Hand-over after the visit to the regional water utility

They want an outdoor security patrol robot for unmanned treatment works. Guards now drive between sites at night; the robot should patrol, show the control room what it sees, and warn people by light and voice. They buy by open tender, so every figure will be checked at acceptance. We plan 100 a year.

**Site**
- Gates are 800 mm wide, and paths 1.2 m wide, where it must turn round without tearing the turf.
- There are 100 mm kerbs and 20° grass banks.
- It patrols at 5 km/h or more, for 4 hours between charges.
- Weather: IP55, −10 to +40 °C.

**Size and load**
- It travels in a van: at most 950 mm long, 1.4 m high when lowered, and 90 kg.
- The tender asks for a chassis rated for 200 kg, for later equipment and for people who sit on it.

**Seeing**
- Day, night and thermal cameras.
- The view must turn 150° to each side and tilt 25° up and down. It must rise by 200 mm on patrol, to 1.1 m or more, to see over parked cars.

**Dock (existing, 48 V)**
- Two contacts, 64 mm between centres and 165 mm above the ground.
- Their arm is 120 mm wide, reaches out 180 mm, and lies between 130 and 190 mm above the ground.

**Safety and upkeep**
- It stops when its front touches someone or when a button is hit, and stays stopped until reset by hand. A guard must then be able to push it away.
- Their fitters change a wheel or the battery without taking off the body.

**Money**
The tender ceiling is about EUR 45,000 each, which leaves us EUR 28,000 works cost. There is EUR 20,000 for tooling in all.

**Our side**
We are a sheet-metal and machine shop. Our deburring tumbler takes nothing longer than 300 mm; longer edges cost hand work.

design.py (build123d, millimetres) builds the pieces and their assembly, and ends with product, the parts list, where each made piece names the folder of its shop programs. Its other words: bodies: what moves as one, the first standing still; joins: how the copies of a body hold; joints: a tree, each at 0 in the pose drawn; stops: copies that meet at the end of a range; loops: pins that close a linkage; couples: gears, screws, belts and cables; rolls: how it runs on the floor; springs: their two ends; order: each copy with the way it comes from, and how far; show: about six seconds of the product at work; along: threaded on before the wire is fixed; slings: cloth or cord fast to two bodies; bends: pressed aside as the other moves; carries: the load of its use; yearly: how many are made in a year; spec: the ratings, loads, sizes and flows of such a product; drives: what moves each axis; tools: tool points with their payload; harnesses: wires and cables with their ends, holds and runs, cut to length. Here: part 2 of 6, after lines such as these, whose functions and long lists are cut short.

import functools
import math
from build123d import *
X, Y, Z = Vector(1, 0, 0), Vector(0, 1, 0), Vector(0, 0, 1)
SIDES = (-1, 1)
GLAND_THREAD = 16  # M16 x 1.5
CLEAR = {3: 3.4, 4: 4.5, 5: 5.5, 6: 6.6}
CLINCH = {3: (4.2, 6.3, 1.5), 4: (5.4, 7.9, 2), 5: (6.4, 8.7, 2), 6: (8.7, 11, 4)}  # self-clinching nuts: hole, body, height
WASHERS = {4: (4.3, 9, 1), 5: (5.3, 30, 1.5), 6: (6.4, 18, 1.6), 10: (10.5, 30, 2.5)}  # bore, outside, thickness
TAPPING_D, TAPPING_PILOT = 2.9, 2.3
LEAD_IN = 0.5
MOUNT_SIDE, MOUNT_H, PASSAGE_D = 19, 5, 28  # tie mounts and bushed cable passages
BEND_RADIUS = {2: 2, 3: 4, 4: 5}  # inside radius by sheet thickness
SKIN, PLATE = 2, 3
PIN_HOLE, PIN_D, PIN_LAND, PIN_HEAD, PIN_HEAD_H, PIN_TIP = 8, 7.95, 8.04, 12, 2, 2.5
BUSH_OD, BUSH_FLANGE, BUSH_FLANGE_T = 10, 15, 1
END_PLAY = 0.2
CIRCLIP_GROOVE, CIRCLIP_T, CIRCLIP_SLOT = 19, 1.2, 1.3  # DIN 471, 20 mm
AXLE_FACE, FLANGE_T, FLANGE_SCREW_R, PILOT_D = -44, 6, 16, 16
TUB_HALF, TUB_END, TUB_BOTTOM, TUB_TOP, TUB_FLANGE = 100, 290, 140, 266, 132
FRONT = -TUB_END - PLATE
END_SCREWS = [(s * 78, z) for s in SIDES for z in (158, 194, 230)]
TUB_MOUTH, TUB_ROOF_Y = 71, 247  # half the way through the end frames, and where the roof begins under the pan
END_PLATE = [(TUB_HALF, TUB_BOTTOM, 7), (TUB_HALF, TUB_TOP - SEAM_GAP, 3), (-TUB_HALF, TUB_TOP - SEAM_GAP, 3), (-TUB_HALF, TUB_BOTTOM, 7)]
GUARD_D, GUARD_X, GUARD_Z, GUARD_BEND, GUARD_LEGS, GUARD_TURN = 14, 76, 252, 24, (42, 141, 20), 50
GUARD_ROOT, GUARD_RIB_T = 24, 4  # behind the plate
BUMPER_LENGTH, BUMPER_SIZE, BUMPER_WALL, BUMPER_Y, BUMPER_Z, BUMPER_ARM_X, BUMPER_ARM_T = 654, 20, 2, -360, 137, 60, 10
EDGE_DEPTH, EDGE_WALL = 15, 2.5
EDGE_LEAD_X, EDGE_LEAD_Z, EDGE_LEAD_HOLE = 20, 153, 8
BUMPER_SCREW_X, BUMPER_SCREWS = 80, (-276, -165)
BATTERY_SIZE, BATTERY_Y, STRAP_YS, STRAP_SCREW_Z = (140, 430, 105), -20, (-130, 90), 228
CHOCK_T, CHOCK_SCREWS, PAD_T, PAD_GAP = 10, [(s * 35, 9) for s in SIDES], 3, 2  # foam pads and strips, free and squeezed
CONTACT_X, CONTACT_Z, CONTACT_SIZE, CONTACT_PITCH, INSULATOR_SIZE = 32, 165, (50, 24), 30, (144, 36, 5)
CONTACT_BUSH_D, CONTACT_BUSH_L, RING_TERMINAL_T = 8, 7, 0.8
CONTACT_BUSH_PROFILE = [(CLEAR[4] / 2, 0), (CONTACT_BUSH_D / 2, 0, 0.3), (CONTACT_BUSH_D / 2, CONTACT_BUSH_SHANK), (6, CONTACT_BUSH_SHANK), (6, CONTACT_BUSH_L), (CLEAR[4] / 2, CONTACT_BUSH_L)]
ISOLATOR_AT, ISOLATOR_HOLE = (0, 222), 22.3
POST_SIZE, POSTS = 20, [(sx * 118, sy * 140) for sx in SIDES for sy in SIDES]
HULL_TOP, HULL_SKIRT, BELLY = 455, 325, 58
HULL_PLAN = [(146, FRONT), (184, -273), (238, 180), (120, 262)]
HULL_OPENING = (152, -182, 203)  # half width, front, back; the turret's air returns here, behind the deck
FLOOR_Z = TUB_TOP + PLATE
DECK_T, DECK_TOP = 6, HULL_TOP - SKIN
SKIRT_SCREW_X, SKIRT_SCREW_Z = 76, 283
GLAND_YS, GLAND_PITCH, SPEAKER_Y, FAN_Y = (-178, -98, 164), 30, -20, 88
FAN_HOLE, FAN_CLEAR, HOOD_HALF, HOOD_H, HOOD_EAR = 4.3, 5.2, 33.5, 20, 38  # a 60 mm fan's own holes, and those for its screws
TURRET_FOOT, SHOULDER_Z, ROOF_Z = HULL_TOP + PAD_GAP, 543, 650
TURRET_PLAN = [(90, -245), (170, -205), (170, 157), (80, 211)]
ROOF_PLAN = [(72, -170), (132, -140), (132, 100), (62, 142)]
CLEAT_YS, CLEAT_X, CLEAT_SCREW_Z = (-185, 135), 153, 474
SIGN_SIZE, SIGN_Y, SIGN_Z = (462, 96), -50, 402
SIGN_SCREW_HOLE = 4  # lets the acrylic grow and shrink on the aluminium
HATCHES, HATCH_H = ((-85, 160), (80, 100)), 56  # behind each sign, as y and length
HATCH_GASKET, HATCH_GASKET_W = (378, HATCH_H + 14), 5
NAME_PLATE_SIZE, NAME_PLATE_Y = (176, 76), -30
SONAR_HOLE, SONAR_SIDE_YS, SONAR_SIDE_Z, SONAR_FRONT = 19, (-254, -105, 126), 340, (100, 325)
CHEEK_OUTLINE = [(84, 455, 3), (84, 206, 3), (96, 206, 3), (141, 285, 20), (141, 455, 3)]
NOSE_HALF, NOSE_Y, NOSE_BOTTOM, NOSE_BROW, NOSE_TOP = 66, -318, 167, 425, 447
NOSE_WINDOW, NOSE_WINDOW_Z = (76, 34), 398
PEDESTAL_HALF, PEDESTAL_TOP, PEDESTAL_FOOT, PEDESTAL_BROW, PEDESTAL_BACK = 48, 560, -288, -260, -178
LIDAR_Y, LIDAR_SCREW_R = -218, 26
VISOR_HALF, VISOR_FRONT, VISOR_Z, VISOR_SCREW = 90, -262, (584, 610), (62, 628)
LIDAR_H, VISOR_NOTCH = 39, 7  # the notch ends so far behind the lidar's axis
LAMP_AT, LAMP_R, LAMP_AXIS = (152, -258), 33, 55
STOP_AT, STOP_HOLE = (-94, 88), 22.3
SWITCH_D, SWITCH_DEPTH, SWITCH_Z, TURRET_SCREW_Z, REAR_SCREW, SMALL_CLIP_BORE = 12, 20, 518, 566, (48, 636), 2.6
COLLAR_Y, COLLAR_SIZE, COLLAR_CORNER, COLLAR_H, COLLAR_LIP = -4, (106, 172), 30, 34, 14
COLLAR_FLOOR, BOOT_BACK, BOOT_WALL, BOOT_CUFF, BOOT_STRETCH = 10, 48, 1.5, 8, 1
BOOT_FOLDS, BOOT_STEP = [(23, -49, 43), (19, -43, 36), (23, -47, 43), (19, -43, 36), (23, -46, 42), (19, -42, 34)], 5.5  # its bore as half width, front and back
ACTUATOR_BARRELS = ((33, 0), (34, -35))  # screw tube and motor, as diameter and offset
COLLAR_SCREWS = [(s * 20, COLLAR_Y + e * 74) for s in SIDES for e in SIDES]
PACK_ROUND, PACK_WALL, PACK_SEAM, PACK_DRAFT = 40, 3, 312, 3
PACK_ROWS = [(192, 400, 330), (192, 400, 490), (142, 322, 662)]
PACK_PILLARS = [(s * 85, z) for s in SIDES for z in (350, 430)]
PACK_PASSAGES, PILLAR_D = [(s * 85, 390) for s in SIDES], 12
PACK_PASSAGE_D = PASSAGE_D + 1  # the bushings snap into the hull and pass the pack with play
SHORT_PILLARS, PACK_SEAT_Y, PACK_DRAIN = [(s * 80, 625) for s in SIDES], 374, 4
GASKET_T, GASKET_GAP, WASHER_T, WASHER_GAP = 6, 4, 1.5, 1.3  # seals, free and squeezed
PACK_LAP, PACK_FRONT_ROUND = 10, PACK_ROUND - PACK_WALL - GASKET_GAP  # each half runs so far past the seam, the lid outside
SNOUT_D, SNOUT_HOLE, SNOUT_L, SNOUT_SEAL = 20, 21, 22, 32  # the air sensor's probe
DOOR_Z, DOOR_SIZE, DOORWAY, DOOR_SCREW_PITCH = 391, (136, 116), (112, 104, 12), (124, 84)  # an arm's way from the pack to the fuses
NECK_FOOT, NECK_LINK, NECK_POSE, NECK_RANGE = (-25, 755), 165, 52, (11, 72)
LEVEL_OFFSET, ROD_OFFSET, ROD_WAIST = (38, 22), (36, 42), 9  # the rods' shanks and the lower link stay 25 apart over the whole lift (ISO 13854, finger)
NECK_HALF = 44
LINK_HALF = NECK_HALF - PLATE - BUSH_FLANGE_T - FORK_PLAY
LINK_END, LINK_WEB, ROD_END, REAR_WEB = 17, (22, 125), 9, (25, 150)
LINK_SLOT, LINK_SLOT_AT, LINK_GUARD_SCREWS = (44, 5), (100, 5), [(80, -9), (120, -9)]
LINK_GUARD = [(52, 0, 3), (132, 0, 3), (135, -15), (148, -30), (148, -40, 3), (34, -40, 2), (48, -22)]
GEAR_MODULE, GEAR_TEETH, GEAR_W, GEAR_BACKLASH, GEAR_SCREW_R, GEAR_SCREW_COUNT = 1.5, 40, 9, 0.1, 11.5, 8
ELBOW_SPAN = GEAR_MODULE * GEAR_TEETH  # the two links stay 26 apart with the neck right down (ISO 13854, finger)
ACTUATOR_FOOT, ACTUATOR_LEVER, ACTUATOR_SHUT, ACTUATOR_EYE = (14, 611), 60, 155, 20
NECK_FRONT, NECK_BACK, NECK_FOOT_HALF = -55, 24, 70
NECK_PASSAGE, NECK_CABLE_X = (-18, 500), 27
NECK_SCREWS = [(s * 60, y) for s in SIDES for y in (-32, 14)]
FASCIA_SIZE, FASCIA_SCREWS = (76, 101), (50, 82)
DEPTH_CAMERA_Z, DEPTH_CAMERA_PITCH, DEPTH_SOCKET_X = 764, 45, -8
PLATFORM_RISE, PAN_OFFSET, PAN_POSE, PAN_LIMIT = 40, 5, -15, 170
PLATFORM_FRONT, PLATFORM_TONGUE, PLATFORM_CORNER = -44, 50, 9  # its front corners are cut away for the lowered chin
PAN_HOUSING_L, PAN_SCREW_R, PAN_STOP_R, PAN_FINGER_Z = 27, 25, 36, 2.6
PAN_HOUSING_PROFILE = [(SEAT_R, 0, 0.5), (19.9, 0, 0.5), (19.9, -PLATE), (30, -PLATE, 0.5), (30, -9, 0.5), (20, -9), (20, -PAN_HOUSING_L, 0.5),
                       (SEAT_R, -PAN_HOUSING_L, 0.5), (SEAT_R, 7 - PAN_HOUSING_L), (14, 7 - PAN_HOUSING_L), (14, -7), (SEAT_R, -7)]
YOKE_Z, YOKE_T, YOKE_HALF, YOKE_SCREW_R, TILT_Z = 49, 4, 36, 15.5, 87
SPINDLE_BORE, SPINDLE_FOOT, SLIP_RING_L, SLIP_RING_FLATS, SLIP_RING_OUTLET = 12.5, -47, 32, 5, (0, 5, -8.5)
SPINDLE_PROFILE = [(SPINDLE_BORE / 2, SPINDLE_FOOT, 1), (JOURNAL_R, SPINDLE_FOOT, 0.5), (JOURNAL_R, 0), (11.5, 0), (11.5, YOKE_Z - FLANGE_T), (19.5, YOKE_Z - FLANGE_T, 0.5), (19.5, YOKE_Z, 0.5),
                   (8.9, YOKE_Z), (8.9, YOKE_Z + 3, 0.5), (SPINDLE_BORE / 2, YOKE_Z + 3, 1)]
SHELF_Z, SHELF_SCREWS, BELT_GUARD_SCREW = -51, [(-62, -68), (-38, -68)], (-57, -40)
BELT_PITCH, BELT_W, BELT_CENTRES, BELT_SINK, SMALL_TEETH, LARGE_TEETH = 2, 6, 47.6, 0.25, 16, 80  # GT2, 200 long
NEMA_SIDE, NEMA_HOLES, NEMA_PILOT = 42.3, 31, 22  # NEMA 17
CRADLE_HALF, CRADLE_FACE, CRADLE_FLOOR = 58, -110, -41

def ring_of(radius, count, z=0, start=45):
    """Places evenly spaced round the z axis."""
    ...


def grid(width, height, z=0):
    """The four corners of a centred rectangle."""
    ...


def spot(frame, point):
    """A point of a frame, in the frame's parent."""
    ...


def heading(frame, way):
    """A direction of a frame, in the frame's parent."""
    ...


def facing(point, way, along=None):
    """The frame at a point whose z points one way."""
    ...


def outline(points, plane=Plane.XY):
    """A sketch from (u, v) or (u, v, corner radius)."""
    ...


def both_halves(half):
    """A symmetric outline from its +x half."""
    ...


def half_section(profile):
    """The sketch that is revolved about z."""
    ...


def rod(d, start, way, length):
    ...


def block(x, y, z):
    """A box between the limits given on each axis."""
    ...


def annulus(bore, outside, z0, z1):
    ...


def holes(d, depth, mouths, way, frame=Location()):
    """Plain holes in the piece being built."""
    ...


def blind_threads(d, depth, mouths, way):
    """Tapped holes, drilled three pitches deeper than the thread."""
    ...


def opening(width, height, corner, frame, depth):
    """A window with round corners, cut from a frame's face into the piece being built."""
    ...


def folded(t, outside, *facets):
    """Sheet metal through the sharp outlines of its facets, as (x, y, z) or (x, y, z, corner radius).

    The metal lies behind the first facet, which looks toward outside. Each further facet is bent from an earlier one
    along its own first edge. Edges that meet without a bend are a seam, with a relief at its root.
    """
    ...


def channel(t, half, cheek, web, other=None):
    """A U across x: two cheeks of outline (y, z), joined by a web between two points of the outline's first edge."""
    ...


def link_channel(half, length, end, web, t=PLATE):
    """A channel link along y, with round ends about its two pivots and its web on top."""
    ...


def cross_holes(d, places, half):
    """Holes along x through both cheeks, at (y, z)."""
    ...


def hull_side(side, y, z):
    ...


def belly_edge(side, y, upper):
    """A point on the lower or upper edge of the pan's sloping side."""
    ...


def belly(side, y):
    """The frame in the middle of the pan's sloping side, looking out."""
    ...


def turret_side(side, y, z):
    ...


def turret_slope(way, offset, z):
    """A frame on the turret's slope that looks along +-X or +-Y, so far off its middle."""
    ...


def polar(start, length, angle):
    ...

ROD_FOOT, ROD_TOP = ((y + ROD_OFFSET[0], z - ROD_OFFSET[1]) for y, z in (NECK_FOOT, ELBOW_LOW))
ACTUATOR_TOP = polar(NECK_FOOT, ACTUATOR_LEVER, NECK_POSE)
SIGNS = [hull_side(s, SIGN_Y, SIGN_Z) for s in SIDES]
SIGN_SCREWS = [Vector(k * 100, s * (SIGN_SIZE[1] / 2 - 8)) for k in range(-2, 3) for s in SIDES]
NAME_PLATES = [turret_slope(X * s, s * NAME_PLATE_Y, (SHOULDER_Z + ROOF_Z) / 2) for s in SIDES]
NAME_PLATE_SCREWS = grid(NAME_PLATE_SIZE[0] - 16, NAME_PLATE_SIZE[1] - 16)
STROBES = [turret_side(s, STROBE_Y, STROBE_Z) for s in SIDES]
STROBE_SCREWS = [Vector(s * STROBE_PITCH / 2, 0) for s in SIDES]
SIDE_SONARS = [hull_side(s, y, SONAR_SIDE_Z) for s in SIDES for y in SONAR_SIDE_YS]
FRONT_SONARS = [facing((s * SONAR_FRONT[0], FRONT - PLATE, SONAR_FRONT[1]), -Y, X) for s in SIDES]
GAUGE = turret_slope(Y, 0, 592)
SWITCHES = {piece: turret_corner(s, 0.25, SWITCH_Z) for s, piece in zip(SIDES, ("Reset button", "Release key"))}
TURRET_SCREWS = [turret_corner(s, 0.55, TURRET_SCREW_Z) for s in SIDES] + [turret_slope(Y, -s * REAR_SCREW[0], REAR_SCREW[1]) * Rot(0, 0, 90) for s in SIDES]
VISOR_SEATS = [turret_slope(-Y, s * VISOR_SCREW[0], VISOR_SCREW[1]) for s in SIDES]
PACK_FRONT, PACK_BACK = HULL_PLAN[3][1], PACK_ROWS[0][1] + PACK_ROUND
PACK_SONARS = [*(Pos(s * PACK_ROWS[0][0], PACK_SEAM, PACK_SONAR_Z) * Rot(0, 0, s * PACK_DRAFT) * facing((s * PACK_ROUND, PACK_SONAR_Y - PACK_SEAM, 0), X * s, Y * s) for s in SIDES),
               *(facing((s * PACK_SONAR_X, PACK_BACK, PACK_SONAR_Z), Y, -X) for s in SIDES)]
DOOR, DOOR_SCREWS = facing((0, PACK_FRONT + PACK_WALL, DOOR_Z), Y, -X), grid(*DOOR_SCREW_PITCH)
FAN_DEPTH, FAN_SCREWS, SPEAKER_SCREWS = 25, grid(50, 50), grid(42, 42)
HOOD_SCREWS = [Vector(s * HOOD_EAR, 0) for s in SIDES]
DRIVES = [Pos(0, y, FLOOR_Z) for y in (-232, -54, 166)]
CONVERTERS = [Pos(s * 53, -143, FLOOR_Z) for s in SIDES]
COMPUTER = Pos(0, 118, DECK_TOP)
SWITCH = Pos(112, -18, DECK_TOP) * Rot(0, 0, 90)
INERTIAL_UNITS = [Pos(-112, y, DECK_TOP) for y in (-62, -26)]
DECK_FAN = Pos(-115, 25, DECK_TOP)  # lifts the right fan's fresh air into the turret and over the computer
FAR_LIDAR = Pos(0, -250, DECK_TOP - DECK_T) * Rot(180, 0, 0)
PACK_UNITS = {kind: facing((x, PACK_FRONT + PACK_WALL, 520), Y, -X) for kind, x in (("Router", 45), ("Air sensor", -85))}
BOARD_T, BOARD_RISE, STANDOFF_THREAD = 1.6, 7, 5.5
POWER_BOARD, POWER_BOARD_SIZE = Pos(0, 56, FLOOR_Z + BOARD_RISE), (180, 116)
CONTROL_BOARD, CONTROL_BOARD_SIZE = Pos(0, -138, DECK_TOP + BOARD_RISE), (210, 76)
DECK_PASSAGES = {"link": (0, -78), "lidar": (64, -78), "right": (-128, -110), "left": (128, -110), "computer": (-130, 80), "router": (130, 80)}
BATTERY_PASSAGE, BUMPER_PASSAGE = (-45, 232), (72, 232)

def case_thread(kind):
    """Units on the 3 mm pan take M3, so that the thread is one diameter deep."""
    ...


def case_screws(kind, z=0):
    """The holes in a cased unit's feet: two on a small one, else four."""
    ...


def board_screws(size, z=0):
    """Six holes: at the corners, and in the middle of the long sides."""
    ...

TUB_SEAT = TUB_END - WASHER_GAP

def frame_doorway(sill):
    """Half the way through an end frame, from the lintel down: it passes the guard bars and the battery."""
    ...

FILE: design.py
def make_tub_frame():
    """Welded all round into each end of the tub, flush with it: the seat for the end plate's gasket."""
    inside, floor, bend = TUB_HALF - PLATE, TUB_BOTTOM + PLATE, BEND_RADIUS[PLATE]
    with BuildPart() as frame:
        edge = both_halves([(inside, floor, bend), (inside, TUB_TOP - bend - PLATE), (TUB_HALF, TUB_TOP - bend - PLATE), (TUB_HALF, TUB_TOP)])
        extrude(outline(edge, Plane.XZ.offset(-TUB_SEAT)), amount=PLATE, dir=-Y)
        holes(2 * (bend + PLATE), PLATE, [(s * (TUB_HALF + bend), TUB_SEAT, TUB_TOP - bend - PLATE) for s in SIDES], -Y)  # it follows the rims' bends
        extrude(outline(both_halves(frame_doorway(floor)), Plane.XZ.offset(-TUB_SEAT)), amount=PLATE, dir=-Y, mode=Mode.SUBTRACT)
        holes(CLINCH[5][0], PLATE, [(x, TUB_SEAT, z) for x, z in END_SCREWS], -Y)
    return frame.part


def make_tub_roof():
    """Welded between the rims and to the rear frame, it shuts the tub behind the pan."""
    bend = BEND_RADIUS[PLATE]
    half = TUB_HALF + bend - math.sqrt((bend + PLATE) ** 2 - bend ** 2)
    with BuildPart() as roof:
        extrude(outline(both_halves([(half, TUB_ROOF_Y), (half, TUB_SEAT - PLATE)]), Plane.XY.offset(TUB_TOP)), amount=PLATE, dir=-Z)
    return roof.part


def make_tub_gasket():
    """One closed ring on the tub's end and its frame."""
    seat = Plane.XZ.offset(-TUB_SEAT)
    with BuildPart() as gasket:
        extrude(outline(END_PLATE, seat), amount=WASHER_T, dir=Y)
        extrude(outline(both_halves(frame_doorway(TUB_BOTTOM + 2 * PLATE)), seat), amount=WASHER_T, dir=Y, mode=Mode.SUBTRACT)
        holes(CLEAR[5], WASHER_T, [(x, TUB_SEAT, z) for x, z in END_SCREWS], Y)
    return gasket.part


def end_plate():
    """The outline and the holes for screws and guard bars that both end plates share, as at the back."""
    extrude(outline(END_PLATE, Plane.XZ.offset(-TUB_END)), amount=PLATE, dir=Y)
    holes(CLEAR[5], PLATE, [(x, TUB_END, z) for x, z in END_SCREWS], Y)
    holes(GUARD_D + 0.2, PLATE, [(s * GUARD_X, TUB_END, GUARD_Z) for s in SIDES], Y)


def make_front_plate():
    with BuildPart() as plate:
        end_plate()
        holes(10, PLATE, [(-EDGE_LEAD_X, TUB_END, EDGE_LEAD_Z)], Y)
    return plate.part


CONTACT_STUDS = [(s * CONTACT_X + k * CONTACT_PITCH / 2, 0, 0) for s in SIDES for k in SIDES]
INSULATOR_SCREWS = [(s * (INSULATOR_SIZE[0] / 2 - 7), 0, 0) for s in SIDES]
CHARGER = facing((0, TUB_END + PLATE, CONTACT_Z), Y, -X)


def make_rear_plate():
    with BuildPart() as plate:
        end_plate()
        holes(ISOLATOR_HOLE, PLATE, [(ISOLATOR_AT[0], TUB_END, ISOLATOR_AT[1])], Y)
        opening(2 * CONTACT_X + CONTACT_SIZE[0], CONTACT_SIZE[1], 5, CHARGER, PLATE)  # keeps the live studs clear
        holes(3, PLATE, INSULATOR_SCREWS, -Z, CHARGER)
    return plate.part


def make_contact_insulator():
    with BuildPart() as insulator:
        with BuildSketch():
            RectangleRounded(*INSULATOR_SIZE[:2], 4)
        extrude(amount=INSULATOR_SIZE[2])
        holes(CONTACT_BUSH_D + 0.3, INSULATOR_SIZE[2], CONTACT_STUDS, Z)
        holes(CLEAR[3], INSULATOR_SIZE[2], INSULATOR_SCREWS, Z)
    return insulator.part


def make_contact_bush():
    """Takes a stud's preload and the current from the plate's back to the ring terminal; the insulator only lies captive under its flange."""
    with BuildPart() as bush:
        revolve(half_section(CONTACT_BUSH_PROFILE), Axis.Z)
    return bush.part


def make_charging_plate():
    with BuildPart() as plate:
        with BuildSketch():
            RectangleRounded(*CONTACT_SIZE, 3)
            with GridLocations(CONTACT_PITCH, 0, 2, 1):
                Circle(CLEAR[4] / 2, mode=Mode.SUBTRACT)
        extrude(amount=PLATE)
    return plate.part


def make_guard_bar():
    """Leaves its plate along y, runs out along x and turns back toward the wheel."""
    with BuildPart() as bar:
        with BuildLine() as path:
            leg = Line((0, 0), (0, GUARD_LEGS[0]))
            for turn, length in zip((90, GUARD_TURN), GUARD_LEGS[1:]):
                bend = JernArc(leg @ 1, leg % 1, GUARD_BEND, -turn)
                leg = Line(bend @ 1, bend @ 1 + (bend % 1) * length)
        with BuildSketch(Plane.XZ):
            Circle(GUARD_D / 2)
        sweep(path=path.wire())
    return bar.part


def make_guard_rib():
    """Joins the roots of two guard bars behind their plate."""
    with BuildPart() as rib:
        with BuildSketch():
            Rectangle(2 * GUARD_X - GUARD_D, GUARD_ROOT, align=(Align.CENTER, Align.MAX))
        extrude(amount=GUARD_RIB_T / 2, both=True)
    return rib.part


def make_bumper_bar():
    with BuildPart() as bar:
        with BuildSketch(Plane.YZ):
            Rectangle(BUMPER_SIZE, BUMPER_SIZE)
            Rectangle(BUMPER_SIZE - 2 * BUMPER_WALL, BUMPER_SIZE - 2 * BUMPER_WALL, mode=Mode.SUBTRACT)
        extrude(amount=BUMPER_LENGTH / 2, both=True)
        holes(EDGE_LEAD_HOLE, BUMPER_SIZE, [(EDGE_LEAD_X, -BUMPER_SIZE / 2, 0)], Y)
    return bar.part


def make_bumper_strip():
    """A hollow rubber safety edge; the chain of break contacts in it lies in the stop circuit."""
    with BuildPart() as strip:
        for wall, mode in ((0, Mode.ADD), (EDGE_WALL, Mode.SUBTRACT)):
            half = BUMPER_SIZE / 2 - 1 - wall
            section = [(-wall, -half), (-wall, half), (wall - EDGE_DEPTH, half, half - 1), (wall - EDGE_DEPTH, -half, half - 1)]
            extrude(outline(section, Plane.YZ), amount=BUMPER_LENGTH / 2 - wall, both=True, mode=mode)
    return strip.part


def make_bumper_arm():
    """The left one; turned over, it is the right one."""
    bar, tail, outer = BUMPER_Y + BUMPER_SIZE / 2, BUMPER_SCREWS[1] + 13, BUMPER_SCREW_X + 13
    with BuildPart() as arm:
        plan = [(BUMPER_ARM_X - 20, bar), (BUMPER_ARM_X + 20, bar), (outer, FRONT, 10), (outer, tail, 6), (outer - 26, tail, 6), (BUMPER_ARM_X - 10, FRONT)]
        extrude(outline(plan), amount=BUMPER_ARM_T / 2, both=True)
        holes(CLEAR[6], BUMPER_ARM_T, [(BUMPER_SCREW_X, y, BUMPER_ARM_T / 2) for y in BUMPER_SCREWS], -Z)
    return arm.part


BATTERY_TOP = TUB_BOTTOM + PLATE + BATTERY_SIZE[2]
CHOCKS = [Pos(0, BATTERY_Y + s * BATTERY_SIZE[1] / 2, TUB_BOTTOM + PLATE) * Rot(0, 0, 90 - 90 * s) for s in SIDES]


def make_battery_chock():
    """Takes one end of the battery between its horns."""
    half = BATTERY_SIZE[0] / 2 + LEAD_IN
    with BuildPart() as chock:
        extrude(outline(both_halves([(half, LEAD_IN), (half, -16, 3), (half + 16, -16, 3), (half + 16, 18, 3)])), amount=CHOCK_T, dir=Z)
        holes(5, CHOCK_T, CHOCK_SCREWS, Z)
    return chock.part


def make_battery_strap():
    """Presses a foam pad on the battery and ties the tub's walls together."""
    half, top = TUB_HALF - PLATE, BATTERY_TOP + PAD_GAP + SKIN
    with BuildPart() as strap:
        add(channel(SKIN, half, [(-20, top), (20, top), (20, STRAP_SCREW_Z - 10, 4), (-20, STRAP_SCREW_Z - 10, 4)], [(-20, top), (20, top)]))
        cross_holes(CLINCH[5][0], [(0, STRAP_SCREW_Z)], half)
    return strap.part


PAN_ENDS = (FRONT + SKIN, HULL_PLAN[3][1] - SKIN)


def make_hull_pan():
    """It is bedded in sealant on the tub. The hull cover laps over its edges; the narrow gap between them looks down and drains."""
    front, back = PAN_ENDS
    with BuildPart() as pan:
        low, high = ([tuple(belly_edge(1, y, upper)) for y in ys] for upper, ys in ((False, (front + 1, 213)), (True, (178, -270))))
        floor = both_halves([tuple(belly_edge(1, front, False)), low[1], (118, back, TUB_TOP)])
        corner = tuple(belly_edge(1, front + 1, False) * 0.62 + belly_edge(1, front + 1, True) * 0.38)  # in the cover's front corner
        slopes = [[(s * x, y, z) for x, y, z in [*low, *high, corner]] for s in SIDES]
        lips = [[(-w, y, TUB_TOP), (w, y, TUB_TOP), (w, y, TUB_TOP + 27, 4), (-w, y, TUB_TOP + 27, 4)] for w, y in zip((118, 116), PAN_ENDS)]
        add(folded(PLATE, -Z, floor, *slopes, *lips))
        for y, way in zip(PAN_ENDS, (Y, -Y)):
            holes(CLINCH[4][0], PLATE, [(s * SKIRT_SCREW_X, y, SKIRT_SCREW_Z) for s in SIDES], way)
        holes(CLEAR[6], PLATE, [(x, y, TUB_TOP) for x, y in POSTS], Z)
        holes(PASSAGE_D, PLATE, [(*p, TUB_TOP) for p in (BATTERY_PASSAGE, BUMPER_PASSAGE)], Z)
        for kind, frames in (("Wheel drive", DRIVES), ("Converter", CONVERTERS)):
            holes(case_thread(kind), PLATE, [spot(frame, p) for frame in frames for p in case_screws(kind)], -Z)
        holes(4.2, PLATE, board_screws(POWER_BOARD_SIZE, -BOARD_RISE), -Z, POWER_BOARD)
        for s in SIDES:  # sockets, speakers and fans look down from the belly, out of the rain
            for y in GLAND_YS:
                holes(GLAND_THREAD + 0.2, PLATE, [(0, k * GLAND_PITCH / 2) for k in SIDES], -Z, belly(s, y))
            holes(CLEAR[3], PLATE, SPEAKER_SCREWS, -Z, belly(s, SPEAKER_Y))
            holes(FAN_CLEAR, PLATE, FAN_SCREWS, -Z, belly(s, FAN_Y))
            holes(3, PLATE, HOOD_SCREWS, -Z, belly(s, FAN_Y))
            for y, width, lengths in ((SPEAKER_Y, 4, (24, 40, 44, 40, 24)), (FAN_Y, 7, (34, 50, 56, 50, 34))):
                for k, length in enumerate(lengths, -2):
                    opening(length, width, width / 2, belly(s, y) * Pos(0, k * (width + 3.5)), PLATE)
    return pan.part


def make_fan_hood():
    """Turns its back on the wheels' spray; its mouth looks down and in, at the tub."""
    with BuildPart() as hood:
        extrude(outline(both_halves([(HOOD_EAR + 5, s * 7, 4) for s in SIDES])), amount=PLATE, dir=Z)
        for wall, mode in ((0, Mode.ADD), (SKIN, Mode.SUBTRACT)):
            extrude(outline(both_halves([(HOOD_HALF - wall, -HOOD_HALF - PLATE), (HOOD_HALF - wall, HOOD_HALF - wall, 6 - wall)])), amount=HOOD_H - wall, dir=Z, mode=mode)
        holes(CLEAR[3], PLATE, HOOD_SCREWS, Z)
    return hood.part


POST_LENGTH = DECK_TOP - DECK_T - FLOOR_Z


def make_post():
    with BuildPart() as post:
        with BuildSketch():
            Rectangle(POST_SIZE, POST_SIZE)
        extrude(amount=POST_LENGTH)
        blind_threads(6, 17, [(0, 0, 0)], Z)
        blind_threads(6, 17, [(0, 0, POST_LENGTH)], -Z)
    return post.part


CLEAT_FEET = [(s * CLEAT_X, y) for s in SIDES for y in CLEAT_YS]


def make_deck():
    with BuildPart() as deck:
        plan = both_halves([(62, -275, 8), (62, -205, 8), (165, -205, 8), (165, 150, 8), (135, 180, 8)])
        extrude(outline(plan, Plane.XY.offset(DECK_TOP)), amount=DECK_T, dir=-Z)
        for d, places in ((CLEAR[6], POSTS), (6, NECK_SCREWS), (5, CLEAT_FEET), (PASSAGE_D, DECK_PASSAGES.values())):
            holes(d, DECK_T, [(x, y, DECK_TOP) for x, y in places], -Z)
        for kind, frames in (("Computer", [COMPUTER]), ("Network switch", [SWITCH]), ("Inertial unit", INERTIAL_UNITS), ("Far lidar", [FAR_LIDAR])):
            for frame in frames:
                holes(4, DECK_T, case_screws(kind), -Z, frame)
        holes(3, DECK_T, board_screws(CONTROL_BOARD_SIZE, -BOARD_RISE), -Z, CONTROL_BOARD)
        holes(56, DECK_T, [(0, 0, 0)], -Z, DECK_FAN)
        holes(FAN_CLEAR, DECK_T, FAN_SCREWS, -Z, DECK_FAN)
    return deck.part


# ---------------------------------------------------------------- Covers

def make_hull_cover():
    nose, brow, hip, tail = HULL_PLAN
    chine = tuple(a + (b - a) * 0.45 for a, b in zip(hip, tail))  # where the belly's slope meets the floor
    half, front, back = HULL_OPENING
    with BuildPart() as cover:
        top = [(x, y, HULL_TOP) for x, y in both_halves(HULL_PLAN)]
        ends = [[(-x, y, HULL_TOP), (x, y, HULL_TOP), (x, y, TUB_TOP), (-x, y, TUB_TOP)] for x, y in (nose, tail)]
        skirts = [[(*nose, HULL_TOP), (*brow, HULL_TOP), (*brow, HULL_SKIRT), (*nose, TUB_TOP + 6)],
                  [(*brow, HULL_TOP), (*hip, HULL_TOP), (*hip, HULL_SKIRT), (*brow, HULL_SKIRT)],
                  [(*hip, HULL_TOP), (*tail, HULL_TOP), (*tail, TUB_TOP), (*chine, TUB_TOP), (*hip, HULL_SKIRT)]]
        add(folded(SKIN, Z, top, *ends, *[[(s * x, y, z) for x, y, z in skirt] for s in SIDES for skirt in skirts]))
        hatch = both_halves([(half - 14, front, 5), (half, front + 14, 5), (half, 115, 5), (half - 18, 125, 5), (half - 18, 172, 5), (half - 72, back, 5)])
        extrude(outline(hatch, Plane.XY.offset(HULL_TOP)), amount=SKIN, dir=-Z, mode=Mode.SUBTRACT)
        holes(CLEAR[5], SKIN, [(x, y, HULL_TOP) for x, y in CLEAT_FEET], -Z)
        holes(10.5, SKIN, [(s * LAMP_AT[0], LAMP_AT[1], HULL_TOP) for s in SIDES], -Z)
        for (_, y), way in ((nose, Y), (tail, -Y)):
            holes(CLEAR[4], SKIN, [(s * SKIRT_SCREW_X, y, SKIRT_SCREW_Z) for s in SIDES], way)
        for frame in SIDE_SONARS + FRONT_SONARS:
            holes(SONAR_HOLE, SKIN + PLATE, [(0, 0, 0)], -Z, frame)
        for frame in SIGNS:
            holes(TAPPING_PILOT, SKIN, SIGN_SCREWS, -Z, frame)
        for s, (y, length) in [(s, hatch) for s in SIDES for hatch in HATCHES]:
            opening(length, HATCH_H, 8, hull_side(s, y, SIGN_Z), SKIN)
        opening(*NOSE_WINDOW, 6, facing((0, FRONT, NOSE_WINDOW_Z), -Y, X), SKIN)
        holes(CLEAR[5], SKIN, [(x, tail[1], z) for x, z in PACK_PILLARS], -Y)
        holes(PASSAGE_D, SKIN, [(x, tail[1], z) for x, z in PACK_PASSAGES], -Y)
        opening(*DOORWAY, DOOR, PACK_WALL + SKIN)
        holes(TAPPING_PILOT, PACK_WALL + SKIN, DOOR_SCREWS, -Z, DOOR)
    return cover.part


def make_nose():
    w = NOSE_HALF
    with BuildPart() as nose:
        side = [(NOSE_Y, NOSE_BOTTOM + 14), (NOSE_Y, NOSE_BROW), (FRONT, NOSE_TOP), (FRONT, NOSE_BOTTOM)]
        face = both_halves([(w, *side[0]), (w, *side[1])])
        slopes = [[(-w, *a), (w, *a), *[(x, *(p + (q - p) * 0.94 for p, q in zip(a, b))) for x in (w, -w)]] for a, b in ((side[1], side[2]), (side[0], side[3]))]
        add(folded(SKIN, -Y, face, *[[(s * w, *p) for p in side] for s in SIDES], *slopes))
        opening(*NOSE_WINDOW, 6, facing((0, NOSE_Y, NOSE_WINDOW_Z), -Y, X), SKIN)
    return nose.part


def make_nose_window():
    """Black acrylic that passes the far lidar's infrared."""
    with BuildPart() as window:
        with BuildSketch():
            RectangleRounded(NOSE_WINDOW[0] + 14, NOSE_WINDOW[1] + 14, 6)
        extrude(amount=PLATE)
    return window.part


def make_cheek():
    with BuildPart() as cheek:
        extrude(outline(CHEEK_OUTLINE, Plane.XZ), amount=PLATE / 2, both=True)
        holes(SONAR_HOLE, PLATE, [(SONAR_FRONT[0], -PLATE / 2, SONAR_FRONT[1])], Y)
    return cheek.part


def make_side_sign():
    with BuildPart() as sign:
        with BuildSketch():
            RectangleRounded(*SIGN_SIZE, 10)
            with Locations(*SIGN_SCREWS):
                Circle(SIGN_SCREW_HOLE / 2, mode=Mode.SUBTRACT)
        extrude(amount=PLATE)
    return sign.part


def make_sign_frame():
    """Bonded behind a sign, it takes the screws' squeeze and leaves the hatch gasket two thirds of its height."""
    with BuildPart() as frame:
        with BuildSketch():
            RectangleRounded(*SIGN_SIZE, 10)
            RectangleRounded(*(size + 2 for size in HATCH_GASKET), 12, mode=Mode.SUBTRACT)
            with Locations(*SIGN_SCREWS):
                Circle(SIGN_SCREW_HOLE / 2, mode=Mode.SUBTRACT)
        extrude(amount=PAD_GAP)
    return frame.part


def make_name_plate():
    with BuildPart() as plate:
        with BuildSketch():
            RectangleRounded(*NAME_PLATE_SIZE, 8)
            with Locations(*NAME_PLATE_SCREWS):
                Circle(CLEAR[3] / 2, mode=Mode.SUBTRACT)
        extrude(amount=SKIN)
    return plate.part


def make_cleat():
    """Holds the turret's wall to the deck; its origin is its foot's screw."""
    wall, top = TURRET_PLAN[1][0] - SKIN - CLEAT_X, CLEAT_SCREW_Z - HULL_TOP
    with BuildPart() as cleat:
        add(folded(PLATE, -Z, [(-9, -12, 0, 3), (wall, -12, 0), (wall, 12, 0), (-9, 12, 0, 3)], [(wall, -12, 0), (wall, 12, 0), (wall, 12, top + 9, 3), (wall, -12, top + 9, 3)]))
        holes(CLEAR[5], PLATE, [(0, 0, 0)], Z)
        holes(CLINCH[4][0], PLATE, [(wall, 0, top)], -X)
    return cleat.part


def make_turret():
    roof, shoulder, foot = ([(x, y, z) for x, y in both_halves(plan)] for plan, z in ((ROOF_PLAN, ROOF_Z), (TURRET_PLAN, SHOULDER_Z), (TURRET_PLAN, TURRET_FOOT)))
    with BuildPart() as turret:
        add(folded(SKIN, Z, roof, *[[upper[k - 1], upper[k], lower[k], lower[k - 1]] for upper, lower in ((roof, shoulder), (shoulder, foot)) for k in range(8)]))
        opening(COLLAR_SIZE[0] - 10, COLLAR_SIZE[1] - 40, 10, Pos(0, COLLAR_Y, ROOF_Z), SKIN)
        holes(CLEAR[3], SKIN, [(x, y, ROOF_Z) for x, y in COLLAR_SCREWS], -Z)
        holes(STOP_HOLE, SKIN, [(*STOP_AT, ROOF_Z)], -Z)
        holes(45.4, SKIN, [(0, 0, 0)], -Z, GAUGE)
        for switch in SWITCHES.values():
            holes(SWITCH_D + 0.2, SKIN, [(0, 0, 0)], -Z, switch)
        for screw in TURRET_SCREWS:
            holes(CLEAR[4], SKIN, [(0, 0, 0)], -Z, screw)
        opening(2 * PEDESTAL_HALF + 1, 60, 2, turret_slope(-Y, 0, PEDESTAL_TOP + 20), SKIN)  # the near lidar looks out here
        for frame in VISOR_SEATS:
            holes(TAPPING_PILOT, SKIN, [(0, 0, 0)], -Z, frame)
        for s, plate, strobe in zip(SIDES, NAME_PLATES, STROBES):
            holes(TAPPING_PILOT, SKIN, NAME_PLATE_SCREWS, -Z, plate)
            holes(TAPPING_PILOT, SKIN, STROBE_SCREWS, -Z, strobe)
            holes(10, SKIN, [(0, 0, 0)], -Z, strobe)
            holes(CLEAR[4], SKIN, [turret_side(s, y, CLEAT_SCREW_Z).position for y in CLEAT_YS], X * -s)
    return turret.part


LIDAR, LIDAR_SCREWS = Pos(0, LIDAR_Y, PEDESTAL_TOP), ring_of(LIDAR_SCREW_R, 4, start=0)[:3]


def make_pedestal():
    w, wall = PEDESTAL_HALF, TURRET_PLAN[0][1]
    foot, brow = (PEDESTAL_FOOT, TURRET_FOOT), (PEDESTAL_BROW, PEDESTAL_TOP)
    cheek_top = tuple(a + (b - a) * 0.92 for a, b in zip(foot, brow))
    with BuildPart() as pedestal:
        face = both_halves([(w, *foot), (w, *brow)])
        shelf = [(8 - w, *brow), (w - 8, *brow), (w - 8, PEDESTAL_BACK, PEDESTAL_TOP, 6), (8 - w, PEDESTAL_BACK, PEDESTAL_TOP, 6)]
        cheeks = [[(s * w, *foot), (s * w, *cheek_top), (s * w, wall, cheek_top[1]), (s * w, wall, foot[1])] for s in SIDES]
        add(folded(SKIN, X.cross(Vector(0, *brow) - Vector(0, *foot)).normalized(), face, shelf, *cheeks))
        holes(CLEAR[3], SKIN, LIDAR_SCREWS, -Z, LIDAR)
    return pedestal.part


NICHE_BUSH = facing((0, PEDESTAL_BACK + 2 * PLATE, PEDESTAL_TOP + 8), Y)

def make_lidar_niche():
    """Shuts the turret behind the near lidar; its floor drains to the front."""
    wall, floor, half = turret_slope(-Y, 0, PEDESTAL_TOP + 20) * Pos(0, 0, -SKIN), PEDESTAL_TOP - SKIN, PEDESTAL_HALF + 4
    with BuildPart() as niche:
        add(block((-half - PLATE, half + PLATE), (PEDESTAL_BROW, NICHE_BUSH.position.Y), (floor - PLATE, floor + 50 + PLATE)))
        split(bisect_by=Plane(wall), keep=Keep.BOTTOM)
        extrude(outline(both_halves([(half + 8, s * 38, 4) for s in SIDES]), Plane(wall)), amount=PLATE, dir=heading(wall, -Z))
        add(block((-half, half), (PEDESTAL_BROW, PEDESTAL_BACK + PLATE), (floor, floor + 50)), mode=Mode.SUBTRACT)
        holes(CLEAR[3], SKIN + PLATE, LIDAR_SCREWS, -Z, LIDAR)
        holes(10, PLATE, [(0, 0, 0)], -Z, NICHE_BUSH)
    return niche.part


def make_visor():
    """A brow over the near lidar, with two horns that are screwed to the turret's slope."""
    low, top = VISOR_Z
    slope = Plane(turret_slope(-Y, 0, top))
    with BuildPart() as visor:
        for inset, height, mode in ((0, top - low, Mode.ADD), (PLATE, top - low - PLATE, Mode.SUBTRACT)):
            plan = both_halves([(VISOR_HALF - 22 - inset, VISOR_FRONT + inset, 20), (VISOR_HALF - inset, VISOR_FRONT + 26, 20), (VISOR_HALF - 12 - inset, -190)])
            extrude(outline(plan, Plane.XY.offset(low)), amount=height, dir=Z, mode=mode)
        split(bisect_by=slope, keep=Keep.TOP)
        for seat in VISOR_SEATS:
            extrude(outline(both_halves([(11, -29), (11, 10, 4)]), Plane(seat)), amount=PLATE, dir=slope.z_dir)
            for x in (-11, 8):
                rib = [spot(seat, (x, y, z)) for y, z in ((-29, 0), (6, 0), (6, 12), (-48, 14))]
                extrude(Face(Wire.make_polygon(rib)), amount=PLATE, dir=X)
            holes(CLEAR[3], PLATE, [(0, 0, 0)], Z, seat)
        add(block((-VISOR_HALF, VISOR_HALF), (VISOR_FRONT, LIDAR_Y + VISOR_NOTCH), (low, PEDESTAL_TOP + LIDAR_H + 1)), mode=Mode.SUBTRACT)  # the scan passes to the front and both sides
    return visor.part


def collar_mouth(gap, z):
    """The outline of neck base and boot, so much larger, as seen from the collar's origin."""
    corners = [(NECK_HALF + gap, y - COLLAR_Y, BEND_RADIUS[PLATE] + PLATE + gap) for y in (NECK_FRONT - gap, BOOT_BACK + gap)]
    return outline(both_halves(corners), Plane.XY.offset(z))


def make_collar():
    width, length = COLLAR_SIZE
    with BuildPart() as collar:
        with BuildSketch():
            RectangleRounded(width, length, COLLAR_CORNER)
        extrude(amount=COLLAR_H)
        with BuildSketch(Plane.XY.offset(COLLAR_H)):
            RectangleRounded(width + 2 * COLLAR_LIP, length + 2 * COLLAR_LIP, COLLAR_CORNER + COLLAR_LIP)
        extrude(amount=-2 * PLATE)
        opening(width - 10, length - 10, COLLAR_CORNER - 5, Pos(0, 0, COLLAR_H), COLLAR_H - COLLAR_FLOOR)
        extrude(collar_mouth(GASKET_GAP, 0), amount=COLLAR_FLOOR, dir=Z, mode=Mode.SUBTRACT)  # it passes the heads of the neck's pins
        with Locations(*[(0, s * length / 2, COLLAR_FLOOR + 2) for s in SIDES]):
            Box(10, 12, 4, mode=Mode.SUBTRACT)  # rain runs off the floor here
        holes(TAPPING_PILOT, COLLAR_FLOOR - 1.5, [(x, y - COLLAR_Y, 0) for x, y in COLLAR_SCREWS], Z)
    return collar.part


def pack_body(end, radius, beyond=0):
    """One half of the pack as a solid: its core, drafted from the seam and wrapped by a radius. end is 1 for the back."""
    draft = math.tan(math.radians(PACK_DRAFT))
    seam = Plane.XZ.offset(-PACK_SEAM)
    section = outline(both_halves([(x, z) for x, _, z in PACK_ROWS]), seam).outer_wire()
    depth = PACK_ROWS[0][1] - PACK_SEAM if end > 0 else PACK_SEAM - PACK_FRONT - PACK_FRONT_ROUND
    core = Solid.make_loft([Pos(0, end * y, 0) * section.offset_2d(-y * draft, kind=Kind.INTERSECTION) for y in (-2 * PACK_LAP, depth)], ruled=True)
    if end > 0:
        low, high = (Vector(0, y, z) for _, y, z in PACK_ROWS[1:])
        core = core.split(Plane(low, z_dir=(high - low).cross(X)), Keep.BOTTOM)
    return core.offset_3d([], radius, kind=Kind.ARC).split(seam.offset(end * beyond), Keep.BOTTOM if end > 0 else Keep.TOP)


def make_pack_front():
    with BuildPart() as front:
        add(pack_body(-1, PACK_FRONT_ROUND, PACK_LAP))
        add(pack_body(-1, PACK_FRONT_ROUND - PACK_WALL, PACK_LAP), mode=Mode.SUBTRACT)
        holes(CLEAR[5], PACK_WALL, [(x, PACK_FRONT, z) for x, z in PACK_PILLARS + SHORT_PILLARS], Y)
        holes(PACK_PASSAGE_D, PACK_WALL, [(x, PACK_FRONT, z) for x, z in PACK_PASSAGES], Y)
        opening(*DOORWAY, DOOR, PACK_WALL)
        holes(CLEAR[4], PACK_WALL, DOOR_SCREWS, -Z, DOOR)
        for kind, frame in PACK_UNITS.items():
            holes(CLEAR[4], PACK_WALL, case_screws(kind), -Z, frame)
        holes(SNOUT_HOLE, PACK_WALL, [(0, 0, 0)], -Z, PACK_UNITS["Air sensor"])
    return front.part


def pack_seats(wall):
    """The dimples that give the upper screws a flat seat in the lid's slope."""
    return [Solid.make_cone(10 + wall * 2 / 3, 20 + wall * 2 / 3, 24, Plane((x, PACK_SEAT_Y - wall, z), z_dir=Y)) for x, z in SHORT_PILLARS]


def pack_lid_room(beyond):
    return pack_body(1, PACK_ROUND - PACK_WALL, beyond).cut(*pack_seats(PACK_WALL))


def make_pack_lid():
    with BuildPart() as lid:
        add(pack_body(1, PACK_ROUND, PACK_LAP))
        add(pack_seats(0), mode=Mode.SUBTRACT)
        fillet(lid.edges(Select.LAST).filter_by(GeomType.ELLIPSE), PACK_WALL)
        add(pack_lid_room(PACK_LAP), mode=Mode.SUBTRACT)
        holes(CLEAR[5], PACK_WALL, [(x, PACK_BACK, z) for x, z in PACK_PILLARS] + [(x, PACK_SEAT_Y, z) for x, z in SHORT_PILLARS], -Y)
        floor = Pos(0, PACK_SEAM, PACK_ROWS[0][2]) * Rot(PACK_DRAFT, 0, 0)
        holes(PACK_DRAIN, PACK_WALL + 2, [(s * 120, PACK_LAP, -PACK_ROUND - 1) for s in SIDES], Z, floor)
        for frame in PACK_SONARS:
            holes(SONAR_HOLE, PACK_WALL + 2, [Z], -Z, frame)
    return lid.part


PILLAR_LENGTH = PACK_BACK - PACK_FRONT - 2 * PACK_WALL - WASHERS[5][2]
SHORT_PILLAR_LENGTH = PILLAR_LENGTH - PACK_BACK + PACK_SEAT_Y


def pillar(length):
    with BuildPart() as bar:
        with BuildSketch():
            Circle(PILLAR_D / 2)
        extrude(amount=length)
        blind_threads(5, 15, [(0, 0, 0)], Z)
        blind_threads(5, 15, [(0, 0, length)], -Z)
    return bar.part


def make_pack_pillar():
    return pillar(PILLAR_LENGTH)


def make_short_pillar():
    return pillar(SHORT_PILLAR_LENGTH)


def make_service_door():
    with BuildPart() as door:
        with BuildSketch():
            RectangleRounded(*DOOR_SIZE, 8)
            with Locations(*DOOR_SCREWS):
                Circle(CLEAR[3] / 2, mode=Mode.SUBTRACT)
        extrude(amount=SKIN)
    return door.part


# ---------------------------------------------------------------- Neck

def make_neck_base():
    w, top = NECK_HALF, DEPTH_CAMERA_Z + 18
    with BuildPart() as base:
        side = [(NECK_FRONT, DECK_TOP), (NECK_FRONT, top), (NECK_FOOT[0] + 8, top, 12), (NECK_BACK, NECK_FOOT[1] - 12, 12), (NECK_BACK, DECK_TOP)]
        face = both_halves([(w, NECK_FRONT, DECK_TOP + 45), (w, NECK_FRONT, top)])
        feet = [[(s * w, -42, DECK_TOP), (s * w, NECK_BACK, DECK_TOP), (s * NECK_FOOT_HALF, NECK_BACK, DECK_TOP, 5), (s * NECK_FOOT_HALF, -42, DECK_TOP, 5)] for s in SIDES]
        lift = lambda facet: [(x, y, max(z, DECK_TOP + PLATE), *r) for x, y, z, *r in facet]
        add(folded(PLATE, -Y, face, *[lift([(s * w, *p) for p in side]) for s in SIDES], *map(lift, feet)))
        cross_holes(PIN_HOLE, [NECK_FOOT, ROD_FOOT, ACTUATOR_FOOT], w)
        holes(CLEAR[6], PLATE, [(x, y, DECK_TOP) for x, y in NECK_SCREWS], Z)
        holes(CLEAR[3], PLATE, [(s * DEPTH_CAMERA_PITCH / 2, NECK_FRONT, DEPTH_CAMERA_Z + 6) for s in SIDES], Y)
        holes(14, PLATE, [(DEPTH_SOCKET_X, NECK_FRONT, DEPTH_CAMERA_Z)], Y)
        cross_holes(PASSAGE_D, [NECK_PASSAGE], w)
    return base.part


ACTUATOR_WAY = (Vector(0, *ACTUATOR_TOP) - Vector(0, *ACTUATOR_FOOT)).normalized()


BOOT_FLOOR, BOOT_FRONT = ROOF_Z + COLLAR_FLOOR, NECK_FRONT + PLATE


def boot_sections(wall):
    """The crests and roots of the boot's bellows, so far outside its bore."""
    return [outline(both_halves([(half + wall, y, half + wall - 1) for y in (front - wall, back + wall)]), Plane.XY.offset(BOOT_FLOOR + k * BOOT_STEP))
            for k, (half, front, back) in enumerate(BOOT_FOLDS)]


def boot_cuffs(wall, start):
    """Round the actuator's tube and motor, from so far over the bellows' top."""
    top = BOOT_FLOOR + (len(BOOT_FOLDS) - 1) * BOOT_STEP - ACTUATOR_FOOT[1]
    return [facing((0, *ACTUATOR_FOOT), ACTUATOR_WAY, X) * rod(d - BOOT_STRETCH + 2 * wall, (0, y, top + start), Z, BOOT_CUFF - start) for d, y in ACTUATOR_BARRELS]


def boot_body():
    with BuildPart() as body:
        plan = both_halves([(NECK_HALF - PLATE, BOOT_FRONT, BEND_RADIUS[PLATE]), (NECK_HALF - PLATE, NECK_BACK), (NECK_HALF, NECK_BACK), (NECK_HALF, BOOT_BACK, 7)])
        extrude(outline(plan, Plane.XY.offset(BOOT_FLOOR)), amount=COLLAR_FLOOR - SKIN, dir=-Z)
        loft(boot_sections(BOOT_WALL), ruled=True)
        extrude(boot_sections(BOOT_WALL)[-1], amount=BOOT_WALL, dir=Z)
        add(boot_cuffs(SKIN, BOOT_WALL / 2))
    return body.part


def make_neck_boot():
    """Plugs the neck base level with the collar's floor; its cuffs are stretched and bonded on the actuator, and its folds take the sway."""
    with BuildPart() as boot:
        add(boot_body())
        loft(boot_sections(0), ruled=True, mode=Mode.SUBTRACT)
        extrude(boot_sections(0)[0], amount=COLLAR_FLOOR, dir=-Z, mode=Mode.SUBTRACT)
        add(boot_cuffs(0, -SKIN), mode=Mode.SUBTRACT)
        for s, d in zip(SIDES, (3.4, 6)):
            holes(d, COLLAR_FLOOR, [(s * NECK_CABLE_X, BOOT_FRONT + MOUNT_H + d / 2, BOOT_FLOOR)], -Z)
    return boot.part


FASCIA = Pos(0, sum(LINK_WEB) / 2, LINK_END + BEND_RADIUS[PLATE] + PLATE)


def make_neck_link():
    with BuildPart() as link:
        add(link_channel(LINK_HALF, NECK_LINK, LINK_END, LINK_WEB))
        cross_holes(BUSH_OD, [(0, 0), (NECK_LINK, 0)], LINK_HALF)
        cross_holes(PIN_HOLE, [(ACTUATOR_LEVER, 0)], LINK_HALF)
        cross_holes(3, [(NECK_LINK + p.X, p.Y) for p in ring_of(GEAR_SCREW_R, GEAR_SCREW_COUNT)], LINK_HALF)
        cross_holes(CLEAR[3], LINK_GUARD_SCREWS, LINK_HALF)
        opening(*LINK_SLOT, LINK_SLOT[1] / 2, facing((LINK_HALF, *LINK_SLOT_AT), X, Y), 2 * LINK_HALF)
        holes(3, PLATE, grid(*FASCIA_SCREWS), -Z, FASCIA)
        opening(12, 30, 6, FASCIA, PLATE)  # for the pan motor's lead
    return link.part


def make_link_guard():
    """Screwed inside a cheek of the upper link, it slides inside the rear link and keeps fingers from between the two."""
    with BuildPart() as guard:
        extrude(outline(LINK_GUARD, Plane.YZ), amount=SKIN / 2, both=True)
        cross_holes(TAPPING_PILOT, LINK_GUARD_SCREWS, SKIN)
    return guard.part


def make_neck_fascia():
    with BuildPart() as fascia:
        with BuildSketch():
            RectangleRounded(*FASCIA_SIZE, 5)
            with Locations(*grid(*FASCIA_SCREWS)):
                Circle(CLEAR[3] / 2, mode=Mode.SUBTRACT)
            with GridLocations(20, 0, 2, 1):
                SlotOverall(44, 5, rotation=90, mode=Mode.SUBTRACT)
        extrude(amount=SKIN)
    return fascia.part


def make_levelling_rod():
    with BuildPart() as bar:
        with BuildSketch(Plane.YZ):
            SlotCenterPoint((NECK_LINK / 2, 0), (0, 0), ROD_WAIST)
            with Locations((0, 0), (NECK_LINK, 0)):
                Circle(ROD_END)
                Circle(BUSH_OD / 2, mode=Mode.SUBTRACT)
        extrude(amount=PLATE / 2, both=True)
    return bar.part


def make_rear_link():
    with BuildPart() as link:
        add(link_channel(LINK_HALF, NECK_LINK, ROD_END, REAR_WEB, SKIN))
        cross_holes(BUSH_OD, [(0, 0), (NECK_LINK, 0)], LINK_HALF)
        for x in (-18, 0, 18):
            opening(7, 84, 3.5, Pos(x, sum(REAR_WEB) / 2, ROD_END + BEND_RADIUS[PLATE] + PLATE), PLATE)
        holes(CLEAR[4], SKIN, grid(56, 100), -Z, Pos(0, sum(REAR_WEB) / 2, ROD_END + BEND_RADIUS[PLATE] + PLATE))
    return link.part


def make_elbow():
    """Its origin is its lower main pivot."""
    back, drop, lug = LEVEL_OFFSET[0] + 22, LEVEL_OFFSET[1] + 12, -ROD_OFFSET[1] - 12
    with BuildPart() as elbow:
        cheek = [(back, -drop), (back, ELBOW_SPAN + drop, 5), (26, ELBOW_SPAN + drop, 12), (-14, ELBOW_SPAN + 10, 14), (-14, -10, 14), (28, lug, 12), (48, lug, 8)]
        add(channel(PLATE, NECK_HALF, cheek, [(back, 12 - drop), (back, ELBOW_SPAN + drop - 8)]))
        cross_holes(PIN_HOLE, [(0, 0), (0, ELBOW_SPAN), (ROD_OFFSET[0], -ROD_OFFSET[1]), (LEVEL_OFFSET[0], ELBOW_SPAN + LEVEL_OFFSET[1])], NECK_HALF)
        for x in (-18, 0, 18):
            opening(7, 60, 3.5, facing((x, back, ELBOW_SPAN / 2 + 2), Y, X), PLATE)
    return elbow.part


def gear_outline():
    """Involute teeth, 20 degrees, with a tooth on the x axis."""
    pitch_r = GEAR_MODULE * GEAR_TEETH / 2
    base_r, root_r, tip_r = pitch_r * math.cos(math.radians(20)), pitch_r - 1.25 * GEAR_MODULE, pitch_r + GEAR_MODULE
    involute = lambda r: math.degrees(math.sqrt(r * r - base_r * base_r) / base_r - math.acos(base_r / r))
    half = lambda r: 90 / GEAR_TEETH - math.degrees(GEAR_BACKLASH / 2 / pitch_r) + involute(pitch_r) - involute(max(r, base_r))
    point = lambda k, side, r: Vector(polar((0, 0), r, 360 * k / GEAR_TEETH + side * half(r)))
    edges = []
    for k in range(GEAR_TEETH):
        for s in SIDES:
            edges += [Edge.make_line(point(k, s, root_r), point(k, s, base_r)), Edge.make_three_point_arc(*(point(k, s, r) for r in (base_r, pitch_r, tip_r)))]
        edges += [Edge.make_line(point(k, -1, tip_r), point(k, 1, tip_r)), Edge.make_line(point(k, 1, root_r), point(k + 1, -1, root_r))]
    return Face(Wire.combine(edges)[0])


GEAR_BLANK = [(PIN_HOLE / 2 + 0.1, 0), (ELBOW_SPAN / 2 + GEAR_MODULE, 0), (ELBOW_SPAN / 2 + GEAR_MODULE, GEAR_W), (PIN_HOLE / 2 + 0.1, GEAR_W)]
GEAR_PHASE = 90 / GEAR_TEETH  # a quarter pitch between teeth and screws lets two like gears mesh
GEAR_SCREWS = ring_of(GEAR_SCREW_R, GEAR_SCREW_COUNT, GEAR_W, 45 - GEAR_PHASE)


def make_elbow_gear():
    with BuildPart() as gear:
        extrude(gear_outline(), amount=GEAR_W, dir=Z)
        holes(2 * GEAR_BLANK[0][0], GEAR_W, [(0, 0, 0)], Z)
        holes(3.2, GEAR_W, GEAR_SCREWS, -Z)
    return gear.part


def make_gear_guard():
    """Reaches from the elbow's back round the gears' mesh; its front is so tall that the links' webs only slide past it."""
    back, front = LEVEL_OFFSET[0] + 22 - PLATE, -GEAR_BLANK[1][0] - 1 - SKIN
    cheek, side = PLATE - LINK_HALF + SKIN + 1, PLATE - LINK_HALF + GEAR_W + 8
    (low, high), (foot, top) = ([ELBOW_SPAN / 2 + s * half for s in SIDES] for half in (13, ELBOW_SPAN / 2 + 24))
    with BuildPart() as guard:
        tee = [(front, foot), (front + 12, foot, 2), (front + 12, low, 4), (back, low), (back, high), (front + 12, high, 4), (front + 12, top, 2), (front, top)]
        ends = [[(side, y, z0), (side, y, z1), (cheek, y, z1, 2), (cheek, y, z0, 2)] for y, z0, z1 in ((front, foot, top), (back, low, high))]
        add(folded(SKIN, X, [(side, *p) for p in tee], *ends))
    return guard.part


SPACER_D, SPACER_BORE = 12, 8.4
FOOT_SPACER, LEVER_SPACER = (half - PLATE - ACTUATOR_EYE / 2 - 0.3 for half in (NECK_HALF, LINK_HALF))
TILT_SPACER = CRADLE_HALF - SKIN - YOKE_HALF - 1.1


def spacer(length):
    with BuildPart() as tube:
        with BuildSketch():
            Circle(SPACER_D / 2)
            Circle(SPACER_BORE / 2, mode=Mode.SUBTRACT)
        extrude(amount=length)
    return tube.part


def make_foot_spacer():
    return spacer(FOOT_SPACER)


def make_tilt_spacer():
    return spacer(TILT_SPACER)


def make_lever_spacer():
    return spacer(LEVER_SPACER)


# ---------------------------------------------------------------- Pan and tilt

def make_top_bracket():
    """Its origin is the pan axis on its platform."""
    main = (-PAN_OFFSET, -PLATFORM_RISE)
    rear = (main[0] + LEVEL_OFFSET[0], main[1] + LEVEL_OFFSET[1])
    with BuildPart() as bracket:
        shield = [(rear[0] + 17, rear[1] - 10, 8), (rear[0] + 17, main[1] - 22, 25), (main[0] + 30, main[1] - 48, 25)]  # laps over the link guard's end
        cheek = [(PLATFORM_FRONT, 0), (rear[0] + 12, 0), *shield, (-26, SHELF_Z - 26, 8), (-72, SHELF_Z - 26, 6), (-72, SHELF_Z + 8, 10), (PLATFORM_FRONT, -14, 6)]
        bend_from, bend_to = PLATFORM_FRONT + PLATFORM_CORNER, rear[0] + 4
        tongue = both_halves([(PLATFORM_TONGUE / 2 + PLATFORM_CORNER, bend_from), (PLATFORM_TONGUE / 2, PLATFORM_FRONT)])
        platform = [(-NECK_HALF, bend_from), (-NECK_HALF, bend_to), (NECK_HALF, bend_to), (NECK_HALF, bend_from), *tongue]
        add(folded(PLATE, -X, [(-NECK_HALF, *p) for p in cheek], [(x, y, 0) for x, y in platform], [(NECK_HALF, *p) for p in cheek]))
        cross_holes(PIN_HOLE, [main, rear], NECK_HALF)
        cross_holes(4, SHELF_SCREWS, NECK_HALF)  # with play to set the belt's tension
        cross_holes(CLEAR[3], [BELT_GUARD_SCREW], NECK_HALF)
        holes(5.1, PLATE, [(0, -PAN_STOP_R, 0)], -Z)
        cross_holes(20, [(-40, -42)], NECK_HALF)
        holes(40, PLATE, [(0, 0, 0)], -Z)
        holes(CLEAR[4], PLATE, ring_of(PAN_SCREW_R, 4), -Z)
    return bracket.part


def motor_seat(frame, t):
    """NEMA 17 face: pilot and screws, with play to set the belt's tension."""
    holes(NEMA_PILOT + 1, t, [(0, 0, 0)], Z, frame)
    holes(3.8, t, grid(NEMA_HOLES, NEMA_HOLES), Z, frame)


PAN_MOTOR = Pos(0, -BELT_CENTRES, SHELF_Z)


def make_motor_shelf():
    half, top = NECK_HALF - PLATE, SHELF_Z + PLATE
    front, back = -BELT_CENTRES - 23, -BELT_CENTRES + 22
    with BuildPart() as shelf:
        add(channel(PLATE, half, [(front, top), (back, top), (back, top - 28, 4), (front, top - 28, 4)], [(front, top), (back, top)]))
        cross_holes(3, SHELF_SCREWS, half)
        motor_seat(PAN_MOTOR, PLATE)
        jaw = (SLIP_RING_FLATS + END_PLAY) / 2  # a fork holds the slip ring's core still
        extrude(outline(both_halves([(8, back), (8, 5, 2), (jaw, 5, 1), (jaw, -7, 1)]), Plane.XY.offset(SHELF_Z)), amount=PLATE, dir=Z)
    return shelf.part


def make_belt_guard():
    """Shuts the top bracket in front of the pan belt."""
    with BuildPart() as guard:
        tab = [(-72, SHELF_Z + 8), (-47, -8), (-35, -16, 3), (-51, SHELF_Z + 4, 3), (-66, SHELF_Z + 4)]
        add(channel(SKIN, NECK_HALF - PLATE, tab, tab[:2]))
        cross_holes(TAPPING_PILOT, [BELT_GUARD_SCREW], NECK_HALF)
    return guard.part


def make_stop_finger():
    """Bonded on the pan spindle; it meets a screw's head at 171 degrees each way, which homes the axis and spares its wires."""
    with BuildPart() as finger:
        with BuildSketch():
            Circle(19)
            Polygon(*both_halves([(14, 12), (0.5, PAN_STOP_R)]), align=None)
            Circle(11.6, mode=Mode.SUBTRACT)
        extrude(amount=PLATE)
    return finger.part


def make_pan_housing():
    with BuildPart() as housing:
        revolve(half_section(PAN_HOUSING_PROFILE), Axis.Z)
        holes(4, FLANGE_T, ring_of(PAN_SCREW_R, 4, -PLATE), -Z)
    return housing.part


SPINDLE_GROOVE = -PAN_HOUSING_L - CIRCLIP_SLOT


def make_pan_spindle():
    with BuildPart() as spindle:
        revolve(half_section(SPINDLE_PROFILE), Axis.Z)
        add(annulus(CIRCLIP_GROOVE, 22, SPINDLE_GROOVE, SPINDLE_GROOVE + CIRCLIP_SLOT), mode=Mode.SUBTRACT)
        holes(4, FLANGE_T, ring_of(YOKE_SCREW_R, 4, YOKE_Z), -Z)
    return spindle.part
